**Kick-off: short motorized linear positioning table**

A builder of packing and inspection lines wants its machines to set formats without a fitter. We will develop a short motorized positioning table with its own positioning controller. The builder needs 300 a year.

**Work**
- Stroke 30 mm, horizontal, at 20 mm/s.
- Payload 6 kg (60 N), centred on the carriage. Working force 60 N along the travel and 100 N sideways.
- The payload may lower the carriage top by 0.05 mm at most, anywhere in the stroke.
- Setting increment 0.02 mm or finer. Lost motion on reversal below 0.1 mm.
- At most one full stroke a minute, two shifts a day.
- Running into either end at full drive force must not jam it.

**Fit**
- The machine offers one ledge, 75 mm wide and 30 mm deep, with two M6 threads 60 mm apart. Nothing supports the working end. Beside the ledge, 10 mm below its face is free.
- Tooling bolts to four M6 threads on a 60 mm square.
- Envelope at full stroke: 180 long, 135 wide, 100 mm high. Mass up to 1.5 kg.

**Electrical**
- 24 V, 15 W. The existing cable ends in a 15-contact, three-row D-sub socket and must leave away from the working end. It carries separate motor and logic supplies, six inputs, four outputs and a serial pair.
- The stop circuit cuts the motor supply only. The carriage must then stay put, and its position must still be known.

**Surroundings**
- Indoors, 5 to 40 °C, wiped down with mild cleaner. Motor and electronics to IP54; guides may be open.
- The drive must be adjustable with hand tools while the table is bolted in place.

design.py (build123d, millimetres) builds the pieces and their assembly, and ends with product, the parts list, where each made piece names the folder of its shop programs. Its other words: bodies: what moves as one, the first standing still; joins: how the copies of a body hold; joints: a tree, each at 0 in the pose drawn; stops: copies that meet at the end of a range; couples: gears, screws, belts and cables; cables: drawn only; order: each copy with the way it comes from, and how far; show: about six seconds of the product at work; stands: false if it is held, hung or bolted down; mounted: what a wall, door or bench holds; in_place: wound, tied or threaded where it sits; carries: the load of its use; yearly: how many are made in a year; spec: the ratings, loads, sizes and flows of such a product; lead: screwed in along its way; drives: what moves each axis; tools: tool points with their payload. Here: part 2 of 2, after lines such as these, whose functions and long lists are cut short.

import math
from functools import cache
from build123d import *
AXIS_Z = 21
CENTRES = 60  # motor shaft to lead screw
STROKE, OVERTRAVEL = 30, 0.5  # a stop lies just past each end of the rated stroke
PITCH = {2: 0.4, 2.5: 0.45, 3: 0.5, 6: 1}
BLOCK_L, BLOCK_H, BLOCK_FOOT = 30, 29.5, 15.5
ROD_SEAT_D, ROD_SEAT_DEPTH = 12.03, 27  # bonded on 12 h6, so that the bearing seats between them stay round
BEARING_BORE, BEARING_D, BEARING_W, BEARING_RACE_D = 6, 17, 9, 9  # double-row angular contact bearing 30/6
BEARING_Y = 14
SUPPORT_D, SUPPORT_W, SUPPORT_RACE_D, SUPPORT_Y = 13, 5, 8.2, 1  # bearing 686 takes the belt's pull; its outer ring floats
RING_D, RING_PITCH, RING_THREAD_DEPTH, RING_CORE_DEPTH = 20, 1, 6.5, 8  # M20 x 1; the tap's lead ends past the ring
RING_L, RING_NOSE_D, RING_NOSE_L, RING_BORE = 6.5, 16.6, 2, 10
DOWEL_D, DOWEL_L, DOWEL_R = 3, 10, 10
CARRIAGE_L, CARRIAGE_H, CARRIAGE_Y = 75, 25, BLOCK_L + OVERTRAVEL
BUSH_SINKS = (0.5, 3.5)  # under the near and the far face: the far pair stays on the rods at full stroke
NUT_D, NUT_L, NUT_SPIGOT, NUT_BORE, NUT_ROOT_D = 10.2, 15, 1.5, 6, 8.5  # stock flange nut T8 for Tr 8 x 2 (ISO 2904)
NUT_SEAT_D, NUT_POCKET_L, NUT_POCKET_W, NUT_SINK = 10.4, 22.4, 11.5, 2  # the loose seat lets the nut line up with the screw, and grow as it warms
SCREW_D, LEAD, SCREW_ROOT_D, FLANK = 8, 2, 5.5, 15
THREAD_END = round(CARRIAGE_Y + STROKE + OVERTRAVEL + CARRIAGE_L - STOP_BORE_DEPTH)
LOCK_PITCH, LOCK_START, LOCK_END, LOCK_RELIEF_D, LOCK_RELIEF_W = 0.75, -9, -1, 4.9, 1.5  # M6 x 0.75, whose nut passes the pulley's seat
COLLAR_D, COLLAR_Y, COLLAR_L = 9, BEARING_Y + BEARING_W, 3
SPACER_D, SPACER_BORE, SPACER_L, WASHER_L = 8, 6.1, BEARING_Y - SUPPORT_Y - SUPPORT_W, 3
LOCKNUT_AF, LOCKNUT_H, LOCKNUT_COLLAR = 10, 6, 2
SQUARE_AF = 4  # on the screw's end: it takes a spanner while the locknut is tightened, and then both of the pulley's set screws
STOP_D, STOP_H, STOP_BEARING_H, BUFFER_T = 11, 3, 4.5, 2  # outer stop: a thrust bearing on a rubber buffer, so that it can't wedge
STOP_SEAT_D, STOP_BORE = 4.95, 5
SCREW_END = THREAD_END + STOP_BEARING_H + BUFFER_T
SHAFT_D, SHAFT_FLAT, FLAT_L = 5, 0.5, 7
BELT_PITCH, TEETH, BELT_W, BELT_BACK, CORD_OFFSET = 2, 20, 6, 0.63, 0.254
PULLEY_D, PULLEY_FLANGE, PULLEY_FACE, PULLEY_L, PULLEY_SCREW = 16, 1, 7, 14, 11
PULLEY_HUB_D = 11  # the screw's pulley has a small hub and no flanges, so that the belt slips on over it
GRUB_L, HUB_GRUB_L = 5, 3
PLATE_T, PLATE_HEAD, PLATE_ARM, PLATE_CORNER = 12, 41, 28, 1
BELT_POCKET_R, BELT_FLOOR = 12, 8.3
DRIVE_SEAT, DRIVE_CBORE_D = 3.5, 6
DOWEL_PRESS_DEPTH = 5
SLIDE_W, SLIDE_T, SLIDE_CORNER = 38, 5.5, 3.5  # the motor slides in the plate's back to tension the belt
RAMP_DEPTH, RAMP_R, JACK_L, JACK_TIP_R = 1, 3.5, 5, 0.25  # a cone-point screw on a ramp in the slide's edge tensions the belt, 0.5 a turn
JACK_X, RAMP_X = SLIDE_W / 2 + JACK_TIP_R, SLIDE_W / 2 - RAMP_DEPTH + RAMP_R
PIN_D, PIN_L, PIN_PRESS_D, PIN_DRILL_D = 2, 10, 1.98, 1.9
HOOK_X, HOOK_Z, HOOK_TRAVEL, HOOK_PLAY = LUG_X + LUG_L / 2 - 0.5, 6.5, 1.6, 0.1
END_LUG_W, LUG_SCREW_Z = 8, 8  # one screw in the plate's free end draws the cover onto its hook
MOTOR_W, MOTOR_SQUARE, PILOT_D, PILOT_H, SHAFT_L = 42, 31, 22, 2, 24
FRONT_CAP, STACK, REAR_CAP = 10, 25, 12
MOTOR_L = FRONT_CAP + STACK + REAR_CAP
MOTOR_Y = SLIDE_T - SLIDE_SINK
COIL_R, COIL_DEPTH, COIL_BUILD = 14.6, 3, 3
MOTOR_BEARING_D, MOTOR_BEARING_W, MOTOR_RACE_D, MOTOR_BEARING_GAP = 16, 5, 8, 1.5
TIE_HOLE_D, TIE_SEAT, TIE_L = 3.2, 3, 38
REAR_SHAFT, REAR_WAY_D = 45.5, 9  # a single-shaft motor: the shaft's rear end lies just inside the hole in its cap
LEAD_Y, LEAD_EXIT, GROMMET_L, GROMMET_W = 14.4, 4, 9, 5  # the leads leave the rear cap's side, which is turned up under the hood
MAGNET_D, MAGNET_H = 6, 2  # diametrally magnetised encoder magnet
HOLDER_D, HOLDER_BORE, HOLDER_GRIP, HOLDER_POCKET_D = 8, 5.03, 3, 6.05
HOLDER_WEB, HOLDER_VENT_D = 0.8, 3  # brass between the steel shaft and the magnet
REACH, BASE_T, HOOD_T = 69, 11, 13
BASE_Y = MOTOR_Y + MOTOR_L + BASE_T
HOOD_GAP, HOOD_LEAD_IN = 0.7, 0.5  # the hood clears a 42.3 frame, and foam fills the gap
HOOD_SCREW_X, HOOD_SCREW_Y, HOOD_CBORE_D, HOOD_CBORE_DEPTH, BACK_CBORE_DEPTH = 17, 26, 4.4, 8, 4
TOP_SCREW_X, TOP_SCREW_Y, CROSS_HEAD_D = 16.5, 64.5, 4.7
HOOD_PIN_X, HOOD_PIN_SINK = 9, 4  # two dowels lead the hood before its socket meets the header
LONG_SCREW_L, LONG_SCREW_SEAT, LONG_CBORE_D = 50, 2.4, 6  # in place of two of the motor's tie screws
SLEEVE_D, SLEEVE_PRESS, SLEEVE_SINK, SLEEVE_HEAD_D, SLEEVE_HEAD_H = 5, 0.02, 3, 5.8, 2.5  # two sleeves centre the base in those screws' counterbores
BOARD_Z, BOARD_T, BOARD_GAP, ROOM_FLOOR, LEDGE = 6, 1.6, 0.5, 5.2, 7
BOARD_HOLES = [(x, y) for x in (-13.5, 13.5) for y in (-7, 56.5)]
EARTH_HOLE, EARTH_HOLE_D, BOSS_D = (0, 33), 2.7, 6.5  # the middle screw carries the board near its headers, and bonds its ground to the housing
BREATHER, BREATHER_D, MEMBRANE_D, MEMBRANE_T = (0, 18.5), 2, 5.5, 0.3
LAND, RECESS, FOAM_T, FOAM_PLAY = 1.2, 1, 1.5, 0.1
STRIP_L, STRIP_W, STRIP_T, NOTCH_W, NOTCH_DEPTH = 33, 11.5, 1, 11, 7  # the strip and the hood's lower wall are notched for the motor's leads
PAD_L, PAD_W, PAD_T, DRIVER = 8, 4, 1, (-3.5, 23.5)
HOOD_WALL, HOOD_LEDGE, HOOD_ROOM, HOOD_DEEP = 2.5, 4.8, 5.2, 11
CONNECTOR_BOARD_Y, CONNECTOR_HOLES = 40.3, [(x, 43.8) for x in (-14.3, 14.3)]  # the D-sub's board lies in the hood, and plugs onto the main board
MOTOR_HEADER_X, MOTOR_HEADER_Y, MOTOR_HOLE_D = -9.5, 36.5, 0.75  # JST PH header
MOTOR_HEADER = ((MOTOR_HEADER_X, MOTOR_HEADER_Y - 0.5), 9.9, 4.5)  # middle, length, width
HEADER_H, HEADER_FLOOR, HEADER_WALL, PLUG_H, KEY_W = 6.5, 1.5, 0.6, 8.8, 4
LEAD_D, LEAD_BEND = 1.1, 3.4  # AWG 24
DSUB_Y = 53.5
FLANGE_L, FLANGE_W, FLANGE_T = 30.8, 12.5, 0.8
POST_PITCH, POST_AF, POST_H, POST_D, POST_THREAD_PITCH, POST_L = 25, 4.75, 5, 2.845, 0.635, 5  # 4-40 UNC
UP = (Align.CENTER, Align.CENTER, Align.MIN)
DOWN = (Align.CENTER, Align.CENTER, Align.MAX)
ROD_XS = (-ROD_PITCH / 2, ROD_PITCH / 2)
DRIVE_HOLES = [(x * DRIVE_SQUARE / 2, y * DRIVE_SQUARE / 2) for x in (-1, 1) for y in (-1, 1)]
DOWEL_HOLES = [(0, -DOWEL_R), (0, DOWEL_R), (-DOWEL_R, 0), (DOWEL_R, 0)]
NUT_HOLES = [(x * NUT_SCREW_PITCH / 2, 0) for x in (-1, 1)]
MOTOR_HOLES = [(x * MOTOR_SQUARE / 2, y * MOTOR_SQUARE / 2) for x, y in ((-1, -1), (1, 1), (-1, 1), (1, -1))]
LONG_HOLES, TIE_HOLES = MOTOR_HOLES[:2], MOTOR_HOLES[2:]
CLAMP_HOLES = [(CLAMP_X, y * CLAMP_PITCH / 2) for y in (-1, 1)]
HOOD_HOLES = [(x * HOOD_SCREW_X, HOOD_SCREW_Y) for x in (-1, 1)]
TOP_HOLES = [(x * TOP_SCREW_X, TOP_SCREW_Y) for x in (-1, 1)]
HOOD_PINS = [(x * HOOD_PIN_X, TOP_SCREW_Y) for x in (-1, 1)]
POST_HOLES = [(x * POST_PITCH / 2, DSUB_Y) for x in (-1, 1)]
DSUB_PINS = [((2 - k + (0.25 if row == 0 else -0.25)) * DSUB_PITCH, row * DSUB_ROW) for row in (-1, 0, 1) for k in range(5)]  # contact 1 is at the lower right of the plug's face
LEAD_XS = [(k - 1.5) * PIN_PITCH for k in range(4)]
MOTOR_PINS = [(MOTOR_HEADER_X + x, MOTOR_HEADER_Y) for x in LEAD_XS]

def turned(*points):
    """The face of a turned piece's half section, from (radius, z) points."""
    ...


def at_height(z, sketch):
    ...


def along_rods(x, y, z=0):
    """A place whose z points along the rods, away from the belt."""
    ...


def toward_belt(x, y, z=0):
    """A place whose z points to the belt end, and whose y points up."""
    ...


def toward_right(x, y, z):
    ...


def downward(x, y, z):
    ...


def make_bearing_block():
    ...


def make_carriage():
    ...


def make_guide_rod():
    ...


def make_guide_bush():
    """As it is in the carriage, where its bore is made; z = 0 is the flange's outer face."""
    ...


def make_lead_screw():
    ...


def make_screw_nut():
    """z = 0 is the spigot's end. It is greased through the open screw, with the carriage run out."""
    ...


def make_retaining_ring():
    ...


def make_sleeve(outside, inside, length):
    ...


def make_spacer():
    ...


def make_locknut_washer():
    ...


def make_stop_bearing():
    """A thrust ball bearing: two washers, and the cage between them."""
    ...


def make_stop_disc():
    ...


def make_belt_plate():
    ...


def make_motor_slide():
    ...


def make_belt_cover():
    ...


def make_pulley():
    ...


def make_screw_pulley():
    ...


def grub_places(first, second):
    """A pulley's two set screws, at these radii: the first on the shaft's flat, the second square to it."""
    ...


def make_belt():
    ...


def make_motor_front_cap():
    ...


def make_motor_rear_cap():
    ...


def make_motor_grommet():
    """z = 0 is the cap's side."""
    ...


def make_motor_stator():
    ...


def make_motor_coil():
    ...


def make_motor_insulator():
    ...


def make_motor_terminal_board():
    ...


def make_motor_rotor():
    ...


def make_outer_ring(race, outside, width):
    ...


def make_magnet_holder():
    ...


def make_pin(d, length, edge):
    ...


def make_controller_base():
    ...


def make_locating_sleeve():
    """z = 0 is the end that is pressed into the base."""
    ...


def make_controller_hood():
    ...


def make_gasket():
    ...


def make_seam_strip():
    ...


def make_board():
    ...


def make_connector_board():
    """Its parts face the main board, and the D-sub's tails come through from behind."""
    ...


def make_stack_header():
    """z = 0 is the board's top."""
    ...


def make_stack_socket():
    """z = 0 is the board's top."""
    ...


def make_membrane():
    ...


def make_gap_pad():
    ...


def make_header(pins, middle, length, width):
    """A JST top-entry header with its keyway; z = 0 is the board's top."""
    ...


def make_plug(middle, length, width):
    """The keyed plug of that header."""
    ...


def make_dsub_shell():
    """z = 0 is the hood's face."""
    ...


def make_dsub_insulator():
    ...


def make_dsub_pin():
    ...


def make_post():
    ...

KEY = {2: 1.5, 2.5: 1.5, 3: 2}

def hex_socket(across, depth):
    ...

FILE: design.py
@cache
def make_screw(standard, d, length):
    r, tip = d / 2, d / 2 - JACK_TIP_R if standard == "ISO4027" else 0.12 * d
    shank = [(0, -length), (r - tip, -length), (r, tip - length)]
    head, key = {
        "ISO4762": ([(r, 0), (0.85 * d + 0.2, 0), (0.85 * d + 0.2, 0.9 * d), (0.77 * d + 0.2, d), (0, d)], KEY[d] + (d > 2) * 0.5),
        "ISO7380": ([(r, 0), (0.95 * d, 0), (0.95 * d, 0.08 * d), (0.86 * d, 0.22 * d), (0.65 * d, 0.43 * d), (0.42 * d, 0.55 * d), (0, 0.55 * d)], KEY[d]),
        "ISO7045": ([(r, 0), (0.8 * d + 0.4, 0), (0.8 * d + 0.4, 0.36 * d), (0.4 * d + 0.4, 0.8 * d), (0, 0.8 * d)], 0),
        "ISO10642": ([(r, -0.62 * d), (1.12 * d, 0), (0, 0)], KEY[d]),
        "ISO7046": ([(r, r - CROSS_HEAD_D / 2), (CROSS_HEAD_D / 2, 0), (0, 0)], 0),
        "ISO1207": ([(r, 0), (0.85 * d + 0.2, 0), (0.85 * d + 0.2, 0.6 * d), (0.8 * d + 0.15, d * 2 / 3), (0, d * 2 / 3)], 0),
        "ISO4026": ([(r, 0), (0, 0)], KEY[d] - 0.5),
        "ISO4027": ([(r, 0), (0, 0)], KEY[d] - 0.5),
    }[standard]
    with BuildPart() as screw:
        revolve(turned(*shank, *head), Axis.Z)
        if key:
            add(at_height(head[-1][1], hex_socket(key, 0.4 * d)), mode=Mode.SUBTRACT)
        elif standard == "ISO1207":
            with Locations((0, 0, head[-1][1])):
                Box(2 * d, 0.3 * d, 0.3 * d, align=DOWN, mode=Mode.SUBTRACT)
        else:
            with Locations(Location((0, 0, head[-1][1])), Location((0, 0, head[-1][1]), 90)):
                Box(0.9 * d, d / 4, 0.4 * d, align=DOWN, mode=Mode.SUBTRACT)
    return screw.part


def make_nut(d, across, height, collar=0.0):
    """A hexagon nut on z = 0; a self-locking one carries its insert in a round collar."""
    with BuildPart() as nut:
        with BuildSketch():
            RegularPolygon(across / 2, 6, major_radius=False)
        extrude(amount=height - collar)
        Cylinder(0.47 * across, height, align=UP)
        Hole(d / 2)
    return nut.part


# ---------------------------------------------------------------- Where the groups stand
TABLE = Pos(0, 0, AXIS_Z)
CARRIAGE = Pos(0, CARRIAGE_Y, AXIS_Z)
SCREW = along_rods(0, 0, AXIS_Z)
PLATE = toward_belt(0, 0, AXIS_Z)
MOTOR = toward_belt(-CENTRES, MOTOR_Y, AXIS_Z)
BASE = toward_belt(-CENTRES, BASE_Y, AXIS_Z)
HOOD = BASE * Pos(0, 0, BASE_T)
DSUB = HOOD * Pos(0, 0, HOOD_T)
BOARD_TOP = BASE * Pos(0, 0, BOARD_Z + BOARD_T)
CONNECTOR_BOARD = HOOD * Location((0, 0, HOOD_LEDGE), (0, 180, 0))
NUT = CARRIAGE * along_rods(0, NUT_SINK - NUT_SPIGOT)
BUSHES = [CARRIAGE * place for place in (*[along_rods(x, BUSH_SINKS[0]) for x in ROD_XS], *[toward_belt(x, CARRIAGE_L - BUSH_SINKS[1]) for x in ROD_XS])]
SHAFT_TURN = Rot(0, 0, 90)  # the motor pulley's set screws face up and outward
SCREW_PULLEY = PLATE * Pos(0, 0, -LOCK_START)
MOTOR_PULLEY = SCREW_PULLEY * Pos(-CENTRES, 0) * SHAFT_TURN
MOTOR_BEARING_ZS = (MOTOR_BEARING_GAP - FRONT_CAP, -FRONT_CAP - STACK - MOTOR_BEARING_GAP - MOTOR_BEARING_W)

if __name__ == "__main__":
    rod, bush, coil, dsub_pin, post = make_guide_rod(), make_guide_bush(), make_motor_coil(), make_dsub_pin(), make_post()
    dowel, insulator, sleeve = make_pin(DOWEL_D, DOWEL_L, 0.3), make_motor_insulator(), make_locating_sleeve()
    motor_inner, motor_outer = make_sleeve(MOTOR_RACE_D, SHAFT_D, MOTOR_BEARING_W), make_outer_ring(MOTOR_RACE_D, MOTOR_BEARING_D, MOTOR_BEARING_W)
    grubs, hub_grubs = grub_places(SHAFT_D / 2 - SHAFT_FLAT + GRUB_L, SHAFT_D / 2 + GRUB_L), grub_places(SQUARE_AF / 2 + HUB_GRUB_L, SQUARE_AF / 2 + HUB_GRUB_L)
    assembly = Compound(children=[
        TABLE * make_bearing_block(),  # Bearing block-1
        *[along_rods(x, BLOCK_L - ROD_SEAT_DEPTH, AXIS_Z) * rod for x in ROD_XS],  # Guide rod
        SCREW * Pos(0, 0, BEARING_Y) * make_outer_ring(BEARING_RACE_D, BEARING_D, BEARING_W),  # Bearing outer ring-1
        SCREW * Pos(0, 0, BEARING_Y) * make_sleeve(BEARING_RACE_D, BEARING_BORE, BEARING_W),  # Bearing inner ring-1
        SCREW * Pos(0, 0, SUPPORT_Y) * make_outer_ring(SUPPORT_RACE_D, SUPPORT_D, SUPPORT_W),  # Support bearing outer ring-1
        SCREW * Pos(0, 0, SUPPORT_Y) * make_sleeve(SUPPORT_RACE_D, BEARING_BORE, SUPPORT_W),  # Support bearing inner ring-1
        SCREW * Pos(0, 0, COLLAR_Y) * make_retaining_ring(),  # Retaining ring-1
        SCREW * make_lead_screw(),  # Lead screw-1
        SCREW * Pos(0, 0, BEARING_Y - SPACER_L) * make_spacer(),  # Spacer-1
        SCREW * Pos(0, 0, SUPPORT_Y - WASHER_L) * make_locknut_washer(),  # Locknut washer-1
        SCREW * downward(0, 0, SUPPORT_Y - WASHER_L) * make_nut(BEARING_BORE, LOCKNUT_AF, LOCKNUT_H, LOCKNUT_COLLAR),  # Locknut-1
        SCREW * Pos(0, 0, THREAD_END) * make_stop_bearing(),  # Stop bearing-1
        SCREW * Pos(0, 0, SCREW_END - BUFFER_T) * make_sleeve(STOP_D, STOP_BORE, BUFFER_T),  # Stop buffer-1
        SCREW * Pos(0, 0, SCREW_END) * make_stop_disc(),  # Stop disc-1
        SCREW * Pos(0, 0, SCREW_END + STOP_H) * make_screw("ISO10642", 3, 8),  # Stop screw-1
        CARRIAGE * make_carriage(),  # Carriage-1
        *[place * bush for place in BUSHES],  # Guide bush
        NUT * make_screw_nut(),  # Screw nut-1
        *[NUT * downward(x, y, NUT_SPIGOT) * make_screw("ISO7380", 3, 10) for x, y in NUT_HOLES],  # Nut screw
        PLATE * make_belt_plate(),  # Belt plate-1
        *[PLATE * Pos(x, y, DOWEL_PRESS_DEPTH - DOWEL_L) * dowel for x, y in DOWEL_HOLES[:2]],  # Dowel
        PLATE * along_rods(HOOK_X, -PLATE_ARM / 2, HOOK_Z) * make_pin(PIN_D, PIN_L, 0.2),  # Hook pin-1
        *[PLATE * Pos(x, y, DRIVE_SEAT) * make_screw("ISO4762", 3, 10) for x, y in DRIVE_HOLES],  # Plate screw
        SCREW_PULLEY * make_screw_pulley(),  # Screw pulley-1
        *[SCREW_PULLEY * grub * make_screw("ISO4026", 3, HUB_GRUB_L) for grub in hub_grubs],  # Hub screw
        MOTOR_PULLEY * make_pulley(),  # Pulley-1
        *[MOTOR_PULLEY * grub * make_screw("ISO4026", 3, GRUB_L) for grub in grubs],  # Set screw
        SCREW_PULLEY * Pos(0, 0, PULLEY_FLANGE + (PULLEY_FACE - BELT_W) / 2) * make_belt(),  # Belt-1
        PLATE * Pos(0, 0, PLATE_T) * make_belt_cover(),  # Belt cover-1
        PLATE * toward_right(PLATE_ARM / 2, 0, LUG_SCREW_Z) * make_screw("ISO10642", 2.5, 6),  # Cover screw-1
        MOTOR * Pos(JACK_X, 0, SLIDE_T - RAMP_DEPTH + JACK_L) * make_screw("ISO4027", 3, JACK_L),  # Jack screw-1
        MOTOR * make_motor_slide(),  # Motor slide-1
        *[MOTOR * Pos(x, y, SLIDE_T) * make_screw("ISO7380", 3, 10) for x, y in MOTOR_HOLES],  # Motor screw
        *[PLATE * Pos(x - CENTRES, y, BELT_FLOOR) * make_screw("ISO7380", 3, 8) for x, y in CLAMP_HOLES],  # Tension screw
        MOTOR * make_motor_front_cap(),  # Motor front cap-1
        MOTOR * make_motor_stator(),  # Motor stator-1
        MOTOR * make_motor_rear_cap(),  # Motor rear cap-1
        MOTOR * along_rods(0, MOTOR_W / 2, LEAD_EXIT - MOTOR_L) * make_motor_grommet(),  # Motor grommet-1
        *[MOTOR * Rot(0, 0, 45 * k) * coil for k in range(8)],  # Motor coil
        *[MOTOR * place * insulator for place in (Pos(0, 0, -FRONT_CAP), downward(0, 0, -FRONT_CAP - STACK))],  # Motor insulator
        MOTOR * downward(0, 0, -FRONT_CAP - STACK - COIL_BUILD - 1) * make_motor_terminal_board(),  # Motor terminal board-1
        *[MOTOR * downward(x, y, TIE_SEAT - MOTOR_L) * make_screw("ISO7045", 3, TIE_L) for x, y in TIE_HOLES],  # Motor tie screw
        *[MOTOR * Pos(0, 0, z) * motor_outer for z in MOTOR_BEARING_ZS],  # Motor bearing outer ring
        *[MOTOR * Pos(0, 0, z) * motor_inner for z in MOTOR_BEARING_ZS],  # Motor bearing inner ring
        MOTOR * SHAFT_TURN * make_motor_rotor(),  # Motor rotor-1
        MOTOR * downward(0, 0, HOLDER_GRIP - REAR_SHAFT) * make_magnet_holder(),  # Magnet holder-1
        MOTOR * downward(0, 0, -REAR_SHAFT - HOLDER_WEB) * make_pin(MAGNET_D, MAGNET_H, 0.15),  # Encoder magnet-1
        BASE * make_controller_base(),  # Controller base-1
        *[BASE * Pos(x, y, BASE_T - RECESS - SLEEVE_SINK) * sleeve for x, y in LONG_HOLES],  # Locating sleeve
        *[BASE * Pos(x, y, BASE_T - RECESS - HOOD_PIN_SINK) * dowel for x, y in HOOD_PINS],  # Hood dowel
        BASE * Pos(*BREATHER, ROOM_FLOOR) * make_membrane(),  # Breather membrane-1
        BASE * Pos(*DRIVER, ROOM_FLOOR) * make_gap_pad(),  # Gap pad-1
        BASE * Pos(0, 0, BOARD_Z) * make_board(),  # Controller board-1
        *[place * make_screw("ISO7045", 2, 5) for place in (*[BOARD_TOP * Pos(x, y) for x, y in BOARD_HOLES], *[CONNECTOR_BOARD * Pos(x, y, BOARD_T) for x, y in CONNECTOR_HOLES])],  # Board screw
        BASE * downward(*EARTH_HOLE, 0) * make_screw("ISO7046", 2.5, 12),  # Middle screw-1
        BOARD_TOP * Pos(*EARTH_HOLE) * make_nut(2.5, 5, 2),  # Middle nut-1
        BOARD_TOP * make_stack_header(),  # Stack header-1
        BOARD_TOP * make_header(MOTOR_PINS, *MOTOR_HEADER),  # Motor header-1
        BOARD_TOP * make_plug(*MOTOR_HEADER),  # Motor plug-1
        BASE * Pos(0, 0, BASE_T - RECESS) * make_gasket(),  # Gasket-1
        HOOD * make_controller_hood(),  # Controller hood-1
        HOOD * toward_belt(0, MOTOR_W / 2 + STRIP_T) * make_seam_strip(),  # Seam strip-1
        CONNECTOR_BOARD * make_connector_board(),  # Connector board-1
        CONNECTOR_BOARD * Pos(0, 0, BOARD_T) * make_stack_socket(),  # Stack socket-1
        *[HOOD * Pos(x, y, HOOD_T - HOOD_CBORE_DEPTH) * make_screw("ISO4762", 2, 10) for x, y in HOOD_HOLES],  # Hood screw
        *[BASE * downward(x, y, 0) * make_screw("ISO7046", 2.5, 16) for x, y in TOP_HOLES],  # Top screw
        *[BASE * downward(x, y, LONG_SCREW_SEAT) * make_screw("ISO1207", 3, LONG_SCREW_L) for x, y in LONG_HOLES],  # Controller screw
        DSUB * make_dsub_shell(),  # D-sub shell-1
        DSUB * make_dsub_insulator(),  # D-sub insulator-1
        *[DSUB * Pos(x, DSUB_Y + y, FLANGE_T) * dsub_pin for x, y in DSUB_PINS],  # D-sub pin
        *[DSUB * Pos(x, y, FLANGE_T) * post for x, y in POST_HOLES],  # Locking post
    ])


# ---------------------------------------------------------------- Wiring
def wire(place, colour, d, points):
    """A fixed wire through (point, direction) pairs that are given in a group's own axes."""
    turn = Location((0, 0, 0), place.orientation)
    return {"d": d, "finish": colour + " plastic", "through": [["frame", list((place * Pos(p)).position), list((turn * Pos(way)).position)] for p, way in points]}


def motor_lead(x, colour):
    """From the motor's terminal board through its grommet and the hood's notch, and in an arch, which lets the plug be drawn, into the plug."""
    r, level, top, roof = LEAD_BEND, BASE_T + LEAD_EXIT, BOARD_Z + BOARD_T + PLUG_H, BASE_T + HOOD_DEEP - LEAD_D
    start, end = Vector(x, MOTOR_W / 2 + HOOD_WALL), Vector(MOTOR_HEADER_X + x, MOTOR_HEADER_Y)
    way = (end - start).normalized()
    crown = end - way * (roof - top)
    return wire(BASE, colour, LEAD_D, [((x, LEAD_Y, level + r), (0, 0, -1)), ((x, LEAD_Y + r, level), (0, 1, 0)), ((x, MOTOR_W / 2 + HOOD_GAP, level), (0, 1, 0)),
                                       ((crown.X, crown.Y, roof), tuple(way)), ((end.X, end.Y, top), (0, 0, -1))])


def names(piece, count, first=1):
    return [f"{piece}-{k}" for k in range(first, first + count)]


def put(copies, way, travel):
    return {"put": [copies] if isinstance(copies, str) else copies, "from": way, "travel": travel}


def thread(male, d, pitch, start, end):
    return {"male": male, "d": d, "pitch": pitch, "from": list(start), "to": list(end)}


def pulley_threads(hub_d):
    return [thread(False, 3, PITCH[3], (x * SHAFT_D / 2, y * SHAFT_D / 2, PULLEY_SCREW), (x * hub_d / 2, y * hub_d / 2, PULLEY_SCREW)) for x, y in ((1, 0), (0, 1))]


def bought_screw(name, d, start, end, grams):
    return {"bought": name, "material": "stainless steel 304", "finish": "stainless steel", "grams": grams, "threads": [thread(True, d, PITCH[d], (0, 0, -start), (0, 0, -end))]}


FAR, NEAR, ABOVE, BELOW, RIGHT, LEFT = [0, 1, 0], [0, -1, 0], [0, 0, 1], [0, 0, -1], [1, 0, 0], [-1, 0, 0]
ALUMINIUM, BLACK = "aluminium 6061-T6", "black anodised"
STEPPER = "stepper motor NEMA 17, 47 mm, 1.8 deg, 0.43 Nm, 1.7 A, 1.8 ohm, single shaft, side leads"
THRUST_BEARING = "double-row angular contact ball bearing 30/6-2RS 6x17x9"
CONNECTOR = "D-sub HD15 panel plug, sealed, straight PCB tails, 3 A"
MOTOR_FIXED = ["Motor front cap-1", "Motor stator-1", "Motor rear cap-1", "Motor grommet-1", "Motor terminal board-1", *names("Motor coil", 8), *names("Motor insulator", 2),
               *names("Motor tie screw", 2), *names("Motor bearing outer ring", 2)]
MOTOR_TURNING = ["Motor rotor-1", *names("Motor bearing inner ring", 2)]

product = {
    "name": "Motorized positioning table",
    "yearly": 300,
    "pieces": {
        "Bearing block": {"folder": "bearing_block", "material": ALUMINIUM, "finish": "anodised aluminium",
                          "threads": [thread(False, RING_D, RING_PITCH, (0, BLOCK_L, 0), (0, BLOCK_L - RING_THREAD_DEPTH, 0))]},
        "Carriage": {"folder": "carriage", "material": ALUMINIUM, "finish": "anodised aluminium"},
        "Guide bush": {"folder": "guide_bush", "material": "acetal (POM)", "finish": "#d8c878 plastic"},  # a PTFE-filled bearing grade
        "Lead screw": {"folder": "lead_screw", "material": "stainless steel 420", "finish": "stainless steel",
                       "threads": [thread(True, BEARING_BORE, LOCK_PITCH, (0, 0, LOCK_START), (0, 0, LOCK_END))]},
        "Retaining ring": {"folder": "retaining_ring", "material": "stainless steel 303", "finish": "stainless steel",
                           "threads": [thread(True, RING_D, RING_PITCH, (0, 0, RING_NOSE_L), (0, 0, RING_L))]},
        "Spacer": {"folder": "spacer", "material": "stainless steel 303", "finish": "stainless steel"},
        "Locknut washer": {"folder": "locknut_washer", "material": "stainless steel 303", "finish": "stainless steel"},
        "Stop disc": {"folder": "stop_disc", "material": "stainless steel 303", "finish": "stainless steel"},
        "Belt plate": {"folder": "belt_plate", "material": ALUMINIUM, "finish": BLACK},
        "Motor slide": {"folder": "motor_slide", "material": ALUMINIUM, "finish": BLACK},
        "Belt cover": {"folder": "belt_cover", "material": ALUMINIUM, "finish": BLACK},
        "Magnet holder": {"folder": "magnet_holder", "material": "brass C360", "finish": "brass"},
        "Controller base": {"folder": "controller_base", "material": ALUMINIUM, "finish": BLACK},
        "Locating sleeve": {"folder": "locating_sleeve", "material": "stainless steel 303", "finish": "stainless steel"},
        "Controller hood": {"folder": "controller_hood", "material": ALUMINIUM, "finish": BLACK},
        "Gasket": {"folder": "gasket", "material": "foam", "finish": "black rubber"},
        "Seam strip": {"folder": "seam_strip", "material": "foam", "finish": "black rubber"},
        "Controller board": {"folder": "controller_board", "material": "FR4", "finish": "green plastic"},
        "Connector board": {"folder": "connector_board", "material": "FR4", "finish": "green plastic"},
        "Guide rod": {"bought": "precision shaft 12 h6 x 130, X46Cr13, hardened and ground, chamfered", "material": "stainless steel 420", "finish": "polished stainless steel", "grams": 115},
        "Screw nut": {"bought": "flange nut T8, Tr 8 x 2, bearing-grade POM, flange 22 with two flats, two holes 16 apart", "material": "acetal (POM)", "finish": "white plastic", "grams": 1.7},
        "Bearing outer ring": {"bought": THRUST_BEARING, "material": "bearing steel 100Cr6", "finish": "steel", "grams": 8},
        "Bearing inner ring": {"bought": THRUST_BEARING, "material": "bearing steel 100Cr6", "finish": "steel", "grams": 2.5},
        "Support bearing outer ring": {"bought": "BEARING 686"},
        "Support bearing inner ring": {"bought": "BEARING 686"},
        "Stop bearing": {"bought": "thrust ball bearing F5-11M 5x11x4.5", "material": "bearing steel 100Cr6", "finish": "steel", "grams": 2},
        "Stop buffer": {"bought": "rubber washer 5 x 11 x 2, 70 Shore A", "material": "rubber NBR", "finish": "black rubber", "grams": 0.2},
        "Pulley": {"bought": "timing pulley GT2, 20 teeth, bore 5, two flanges, for a 6 mm belt", "material": ALUMINIUM, "finish": "aluminium", "grams": 5, "threads": pulley_threads(PULLEY_D)},
        "Screw pulley": {"bought": "timing pulley GT2, 20 teeth, bore 5, hub 11, no flanges, for a 6 mm belt", "material": ALUMINIUM, "finish": "aluminium", "grams": 3, "threads": pulley_threads(PULLEY_HUB_D)},
        "Belt": {"bought": "toothed belt GT2 160 x 6, glass cord", "material": "rubber CR", "finish": "black rubber", "grams": 1.3},
        "Motor front cap": {"bought": STEPPER, "material": "aluminium A380", "finish": "aluminium", "grams": 29,
                            "threads": [thread(False, 3, 0.5, (x, y, 0), (x, y, -FRONT_CAP)) for x, y in MOTOR_HOLES]},
        "Motor rear cap": {"bought": STEPPER, "material": "aluminium A380", "finish": "aluminium", "grams": 33},
        "Motor grommet": {"bought": STEPPER, "material": "PA6", "finish": "black plastic", "grams": 0.1},
        "Motor stator": {"bought": STEPPER, "material": "electrical steel M400-50A", "finish": "black paint", "grams": 142},
        "Motor coil": {"bought": STEPPER, "material": "copper", "finish": "copper", "grams": 3.5},
        "Motor insulator": {"bought": STEPPER, "material": "PA6", "finish": "white plastic", "grams": 0.5},
        "Motor terminal board": {"bought": STEPPER, "material": "FR4", "finish": "green plastic", "grams": 1.5},
        "Motor tie screw": {"bought": STEPPER, "material": "bolt steel 23MnB4", "finish": "zinc steel", "grams": 2.3},
        "Motor bearing outer ring": {"bought": STEPPER, "material": "bearing steel 100Cr6", "finish": "steel", "grams": 3.8},
        "Motor bearing inner ring": {"bought": STEPPER, "material": "bearing steel 100Cr6", "finish": "steel", "grams": 1.2},
        "Motor rotor": {"bought": STEPPER, "material": "steel C45", "finish": "steel", "grams": 101},
        "Encoder magnet": {"bought": "encoder magnet NdFeB N42SH, 6 x 2, diametrally magnetised", "material": "sintered steel", "finish": "nickel steel", "grams": 0.4},  # NdFeB
        "Gap pad": {"bought": "thermal gap pad 8 x 4 x 1, 3 W/mK", "material": "silicone", "finish": "grey rubber", "grams": 0.1},
        "Breather membrane": {"bought": "self-adhesive breather membrane, acrylic copolymer on nylon, 5.5 across", "material": "PA6", "finish": "black plastic", "grams": 0.01},
        "Stack header": {"bought": "pin header 2 x 10, pitch 2, 2 A a contact", "material": "PA6-GF30", "finish": "black plastic", "grams": 0.6},
        "Stack socket": {"bought": "socket strip 2 x 10, pitch 2, 4.3 high, 2 A a contact", "material": "PA6-GF30", "finish": "black plastic", "grams": 0.6},
        "Motor header": {"bought": "JST B4B-PH-K header, 2 A", "material": "PA6", "finish": "white plastic", "grams": 0.3},
        "Motor plug": {"bought": "JST PHR-4 keyed plug, 2 A", "material": "PA6", "finish": "white plastic", "grams": 0.3},
        "D-sub shell": {"bought": CONNECTOR, "material": "steel DC01", "finish": "nickel steel", "grams": 4},
        "D-sub insulator": {"bought": CONNECTOR, "material": "PBT-GF30", "finish": "dark grey plastic", "grams": 1.3},
        "D-sub pin": {"bought": CONNECTOR, "material": "brass C360", "finish": "nickel steel", "grams": 0.1},
        "Locking post": {"bought": "D-sub locking post 4-40 UNC, 5 mm", "material": "brass C360", "finish": "nickel steel", "grams": 0.9,
                         "threads": [thread(True, POST_D, POST_THREAD_PITCH, (0, 0, 0), (0, 0, -POST_L))]},
        "Locknut": {"bought": "self-locking hexagon nut M6 x 0.75, nylon insert, 10 across flats, 6 high", "material": "bolt steel 23MnB4", "finish": "zinc steel", "grams": 2.4,
                    "threads": [thread(False, BEARING_BORE, LOCK_PITCH, (0, 0, 0), (0, 0, LOCKNUT_H))]},
        "Dowel": {"bought": "ISO2338 3x10"},
        "Hook pin": {"bought": "ISO2338 2x10"},
        "Hood dowel": {"bought": "ISO2338 3x10"},
        "Stop screw": {"bought": "ISO10642 M3x8"},
        "Nut screw": {"bought": "ISO7380 M3x10"},
        "Hub screw": {"bought": "ISO4026 M3x3"},
        "Jack screw": bought_screw("cone-point socket set screw DIN 914 M3 x 5", 3, 0, JACK_L - 3 / 2 + JACK_TIP_R, 0.2),
        "Set screw": {"bought": "ISO4026 M3x5"},
        "Plate screw": {"bought": "ISO4762 M3x10"},
        "Cover screw": {"bought": "ISO10642 M2.5x6", "finish": "blackened steel"},
        "Motor screw": {"bought": "ISO7380 M3x10"},
        "Tension screw": {"bought": "ISO7380 M3x8"},
        "Board screw": {"bought": "ISO7045 M2x5"},
        "Hood screw": {"bought": "ISO4762 M2x10", "finish": "blackened steel"},
        "Top screw": bought_screw("countersunk cross-recess screw DIN 965 M2.5 x 16", 2.5, 1.5, 16, 0.6),
        "Middle screw": bought_screw("countersunk cross-recess screw DIN 965 M2.5 x 12", 2.5, 1.5, 12, 0.5),
        "Middle nut": {"bought": "ISO4032 M2.5"},
        "Controller screw": bought_screw("slotted cheese head screw DIN 84 M3 x 50", 3, 0, LONG_SCREW_L, 3),
    },
    "bodies": {
        "frame": ["Bearing block-1"],
        "carriage": ["Carriage-1", "Screw nut-1", *names("Nut screw", 2), *names("Guide bush", 4)],
        "screw": ["Lead screw-1", "Bearing inner ring-1", "Support bearing inner ring-1", "Spacer-1", "Locknut washer-1", "Locknut-1", "Stop bearing-1", "Stop buffer-1", "Stop disc-1",
                  "Stop screw-1", "Screw pulley-1", *names("Hub screw", 2)],
        "rotor": [*MOTOR_TURNING, "Magnet holder-1", "Encoder magnet-1", "Pulley-1", *names("Set screw", 2)],
    },
    # Every screw, the locking posts and the retaining ring go in with medium-strength threadlocker.
    "joins": [
        *[[rod, "Bearing block-1", "glue"] for rod in names("Guide rod", 2)],  # retaining compound, which cures with the carriage on the rods as their jig
        *[[bush, "Carriage-1", "press"] for bush in names("Guide bush", 4)],
        *[[dowel, "Belt plate-1", "press"] for dowel in (*names("Dowel", 2), "Hook pin-1")],
        *[[pin, "Controller base-1", "press"] for pin in (*names("Locating sleeve", 2), *names("Hood dowel", 2))],
        ["Magnet holder-1", "Motor rotor-1", "glue"],  # retaining compound; the holder's web stops on the shaft's end
        ["Encoder magnet-1", "Magnet holder-1", "glue"],
        ["Seam strip-1", "Motor rear cap-1", "glue"],  # self-adhesive, with a film of silicone grease on top
        ["Breather membrane-1", "Controller base-1", "glue"],  # self-adhesive
        ["Gap pad-1", "Controller base-1", "glue"],  # tacky on one side, and squeezed by the board
        ["D-sub shell-1", "Controller hood-1", "glue"],  # bedded in silicone, which seals the cut-out; the posts carry it
        *[[pin, "D-sub insulator-1", "press"] for pin in names("D-sub pin", 15)],
        *[[pin, "Connector board-1", "solder"] for pin in names("D-sub pin", 15)],
        ["Stack socket-1", "Connector board-1", "solder"],
        ["Stack header-1", "Controller board-1", "solder"],
        ["Motor header-1", "Controller board-1", "solder"],
        ["Motor plug-1", "Motor header-1", "press"],  # a friction lock that a hand parts
    ],
    "joints": [
        {"name": "travel", "type": "slide", "on": "frame", "moves": "carriage", "at": [0, CARRIAGE_Y + CARRIAGE_L / 2, AXIS_Z], "axis": FAR, "range": [-OVERTRAVEL, STROKE + OVERTRAVEL]},
        {"name": "screw", "type": "hinge", "on": "frame", "moves": "screw", "at": [0, BEARING_Y + BEARING_W / 2, AXIS_Z], "axis": NEAR},
        {"name": "motor", "type": "hinge", "on": "frame", "moves": "rotor", "at": [-CENTRES, MOTOR_Y + MOTOR_L / 2, AXIS_Z], "axis": NEAR},
    ],

    # Neither stop rubs as the screw turns, so backing off takes under half the torque that ran into it. The table homes on the block at a third of its current.
    "stops": [{"joint": "travel", "at": -OVERTRAVEL, "between": ["Carriage-1", "Bearing block-1"]}, {"joint": "travel", "at": STROKE + OVERTRAVEL, "between": ["Carriage-1", "Stop bearing-1"]}],
    "couples": [
        {"follows": "screw", "drive": "travel", "ratio": 360 / LEAD, "between": ["Lead screw-1", "Screw nut-1"]},
        {"follows": "motor", "drive": "screw", "between": ["Pulley-1", "Screw pulley-1"], "belt": "Belt-1"},
    ],
    # Rated thrust 60 N takes 0.064 N m at an efficiency of 0.3, and 600 rpm is 20 mm/s. The phase current is set to 0.85 A, which gives
    # 0.21 N m, or 200 N; the motor's full 1.7 A gives 0.43 N m. The thread locks itself dry, and only just when greased: a vertical table keeps its holding current.
    "drives": [{"joint": "travel", "by": ["Motor stator-1", "Motor rotor-1"], "rated": 60, "peak": 200, "speed": 20, "brake": False}],
    "tools": [{"on": "Carriage-1", "at": [0, CARRIAGE_Y + CARRIAGE_L / 2, AXIS_Z + CARRIAGE_H / 2], "payload_kg": 6}],
    # Rails, all from the D-sub through the connector board and its socket to header J1 of the controller board:
    #   motor supply, 24 V 2.5 A, from the machine's stop relay, which cuts it; it draws 1.1 A at most. Fuse F1, reverse diode D4 and suppressor D2 (58 V), then the 65 V stepper driver U2
    #   logic supply, 24 V 2 A, which stays on; it draws 0.45 A at most. Fuse F2, reverse diode D1 and suppressor D5 (45 V), then the 48 V output switch U6 and the regulator U5
    #   3.3 V 0.1 A, from U5, for the microcontroller U1, the encoder U4 and the driver's logic
    # D-sub contacts: 1 ground, 5 logic supply, 6 motor supply; 7 TXD, 10 RXD; inputs 1 to 6 on 15, 14, 9, 13, 12, 11; outputs 1 to 4 on 8, 2, 3, 4.
    # Motor: both phases from U2, which microsteps with mixed decay, by header J2 and the motor's four leads.
    # Encoder: U4 sits on the board under the shaft's magnet, needs no cable, and is read by SPI and by its A and B tracks. There is no brake and no fan.
    # Six 24 V inputs (start, stop, program choice, a reference switch on the machine) are on from 15 V at 2.6 mA, clamped and filtered.
    "cables": [motor_lead(x, colour) for x, colour in zip(LEAD_XS, ("blue", "red", "green", "black"))],
    "order": [
        {"put": ["Bearing block-1"]},
        put(["Bearing outer ring-1", "Bearing inner ring-1"], FAR, 25),
        put("Retaining ring-1", FAR, 15),
        put(names("Guide rod", 2), FAR, 35),
        {"group": "slide", "steps": [
            {"put": ["Carriage-1"]},
            put(names("Guide bush", 2), NEAR, 20),
            put(names("Guide bush", 2, 3), FAR, 22),  # all four are then drilled and reamed in line
            put("Screw nut-1", NEAR, 25),
            put(names("Nut screw", 2), NEAR, 15),  # tightened to 0.15 N m once the screw is in its bearings, with the carriage run out
            {**put("Lead screw-1", NEAR, 96), "lead": LEAD, "at": [0, 0, AXIS_Z]},
            put("Stop bearing-1", FAR, 12),
            put("Stop buffer-1", FAR, 10),
            put("Stop disc-1", FAR, 10),
            put("Stop screw-1", FAR, 12)]},
        put("@slide", FAR, 110),
        put("Spacer-1", NEAR, 40),
        put(["Support bearing outer ring-1", "Support bearing inner ring-1"], NEAR, 32),
        put("Locknut washer-1", NEAR, 26),
        put("Locknut-1", NEAR, 23),  # tightened to 2 N m against the screw's square
        {"group": "plate", "steps": [{"put": ["Belt plate-1"]}, put(names("Dowel", 2), FAR, 10), put("Hook pin-1", BELOW, 12)]},
        put("@plate", NEAR, 32),
        put(names("Plate screw", 4), NEAR, 22),
        {"group": "motor", "steps": [
            {"put": MOTOR_FIXED + MOTOR_TURNING},
            {"group": "magnet", "steps": [{"put": ["Magnet holder-1"]}, put("Encoder magnet-1", FAR, 8)]},
            put("@magnet", FAR, 10),
            put("Motor slide-1", NEAR, 28),
            put(names("Motor screw", 4), NEAR, 14),
            put("Seam strip-1", ABOVE, 5),
            {"group": "controller", "steps": [
                {"put": ["Controller base-1"]},
                put(names("Hood dowel", 2), NEAR, 8),
                put("Gasket-1", NEAR, 12),
                put(names("Locating sleeve", 2), NEAR, 8),
                put("Breather membrane-1", NEAR, 10),
                put("Gap pad-1", NEAR, 10),
                {"group": "board", "steps": [
                    {"put": ["Controller board-1"]},
                    put(["Stack header-1", "Motor header-1"], NEAR, 8)]},
                put("@board", NEAR, 12),
                put(names("Board screw", 4), NEAR, 12),
                put("Middle screw-1", FAR, 15),
                put("Middle nut-1", NEAR, 10)]},
            put("@controller", FAR, 20),
            put(names("Controller screw", 2), FAR, 55),
            put("Motor plug-1", NEAR, 6),
            {"group": "hood", "steps": [
                {"put": ["Controller hood-1"]},
                put(["D-sub shell-1", "D-sub insulator-1", *names("D-sub pin", 15)], NEAR, 16),
                put(names("Locking post", 2), NEAR, 10),
                {"group": "connector", "steps": [{"put": ["Connector board-1"]}, put("Stack socket-1", FAR, 8)]},
                put("@connector", FAR, 12),
                put(names("Board screw", 2, 5), FAR, 12)]},  # the D-sub's tails are then soldered from the open side
            put("@hood", NEAR, 50),
            put(names("Hood screw", 2), NEAR, 20),
            put(names("Top screw", 2), FAR, 20)]},
        put("@motor", FAR, 30),
        put(names("Tension screw", 2), NEAR, 15),  # left just snug until the belt is tensioned
        put("Screw pulley-1", NEAR, 20),  # up to the screw's shoulder
        put("Hub screw-1", RIGHT, 10),
        put("Hub screw-2", ABOVE, 10),
        put("Pulley-1", NEAR, 20),  # level with the other
        put("Set screw-1", ABOVE, 10),
        put("Set screw-2", LEFT, 10),
        {"put": ["Belt-1"], "in_place": "wound"},  # looped round the motor's pulley and slipped over the screw's, with the motor slid inward
        put("Jack screw-1", NEAR, 12),  # turned in until a span rings at 290 Hz, which is 10 N; then the tension screws clamp the slide
        {"put": ["Belt cover-1"], "path": [[-HOOK_TRAVEL, 0, 0], [0, -25, 0]]},
        put("Cover screw-1", RIGHT, 10),
    ],
    "show": [
        {"move": {"travel": STROKE}, "seconds": 1.6},
        {"move": {"travel": 20}, "seconds": 0.9},
        {"move": {"travel": 10}, "seconds": 0.9},
        {"move": {"travel": 25}, "seconds": 1.1},
        {"move": {"travel": 0}, "seconds": 1.5},
    ],
    "carries": [{"on": ["Carriage-1"], "newtons": 60}],
    "stands": False,
    "mounted": ["Bearing block-1"],  # on a riser or at an edge, since the motor hangs below the block
    "spec": {
        "grams": 1300,
        "size": [159, 118.5, 90],
        "volts": 24, "watts": 15,
        "mates": [["Carriage-1", "holes 60"], ["Motor slide-1", "NEMA 17"]],
        "loads": [{"on": "Carriage-1", "newtons": 60, "way": FAR}, {"on": "Carriage-1", "newtons": 100, "way": RIGHT}],
        "work": [{"drive": "motor", "by": "motor", "out": "travel", "travel": STROKE, "newtons": 60, "rated": 210}],
    },
}
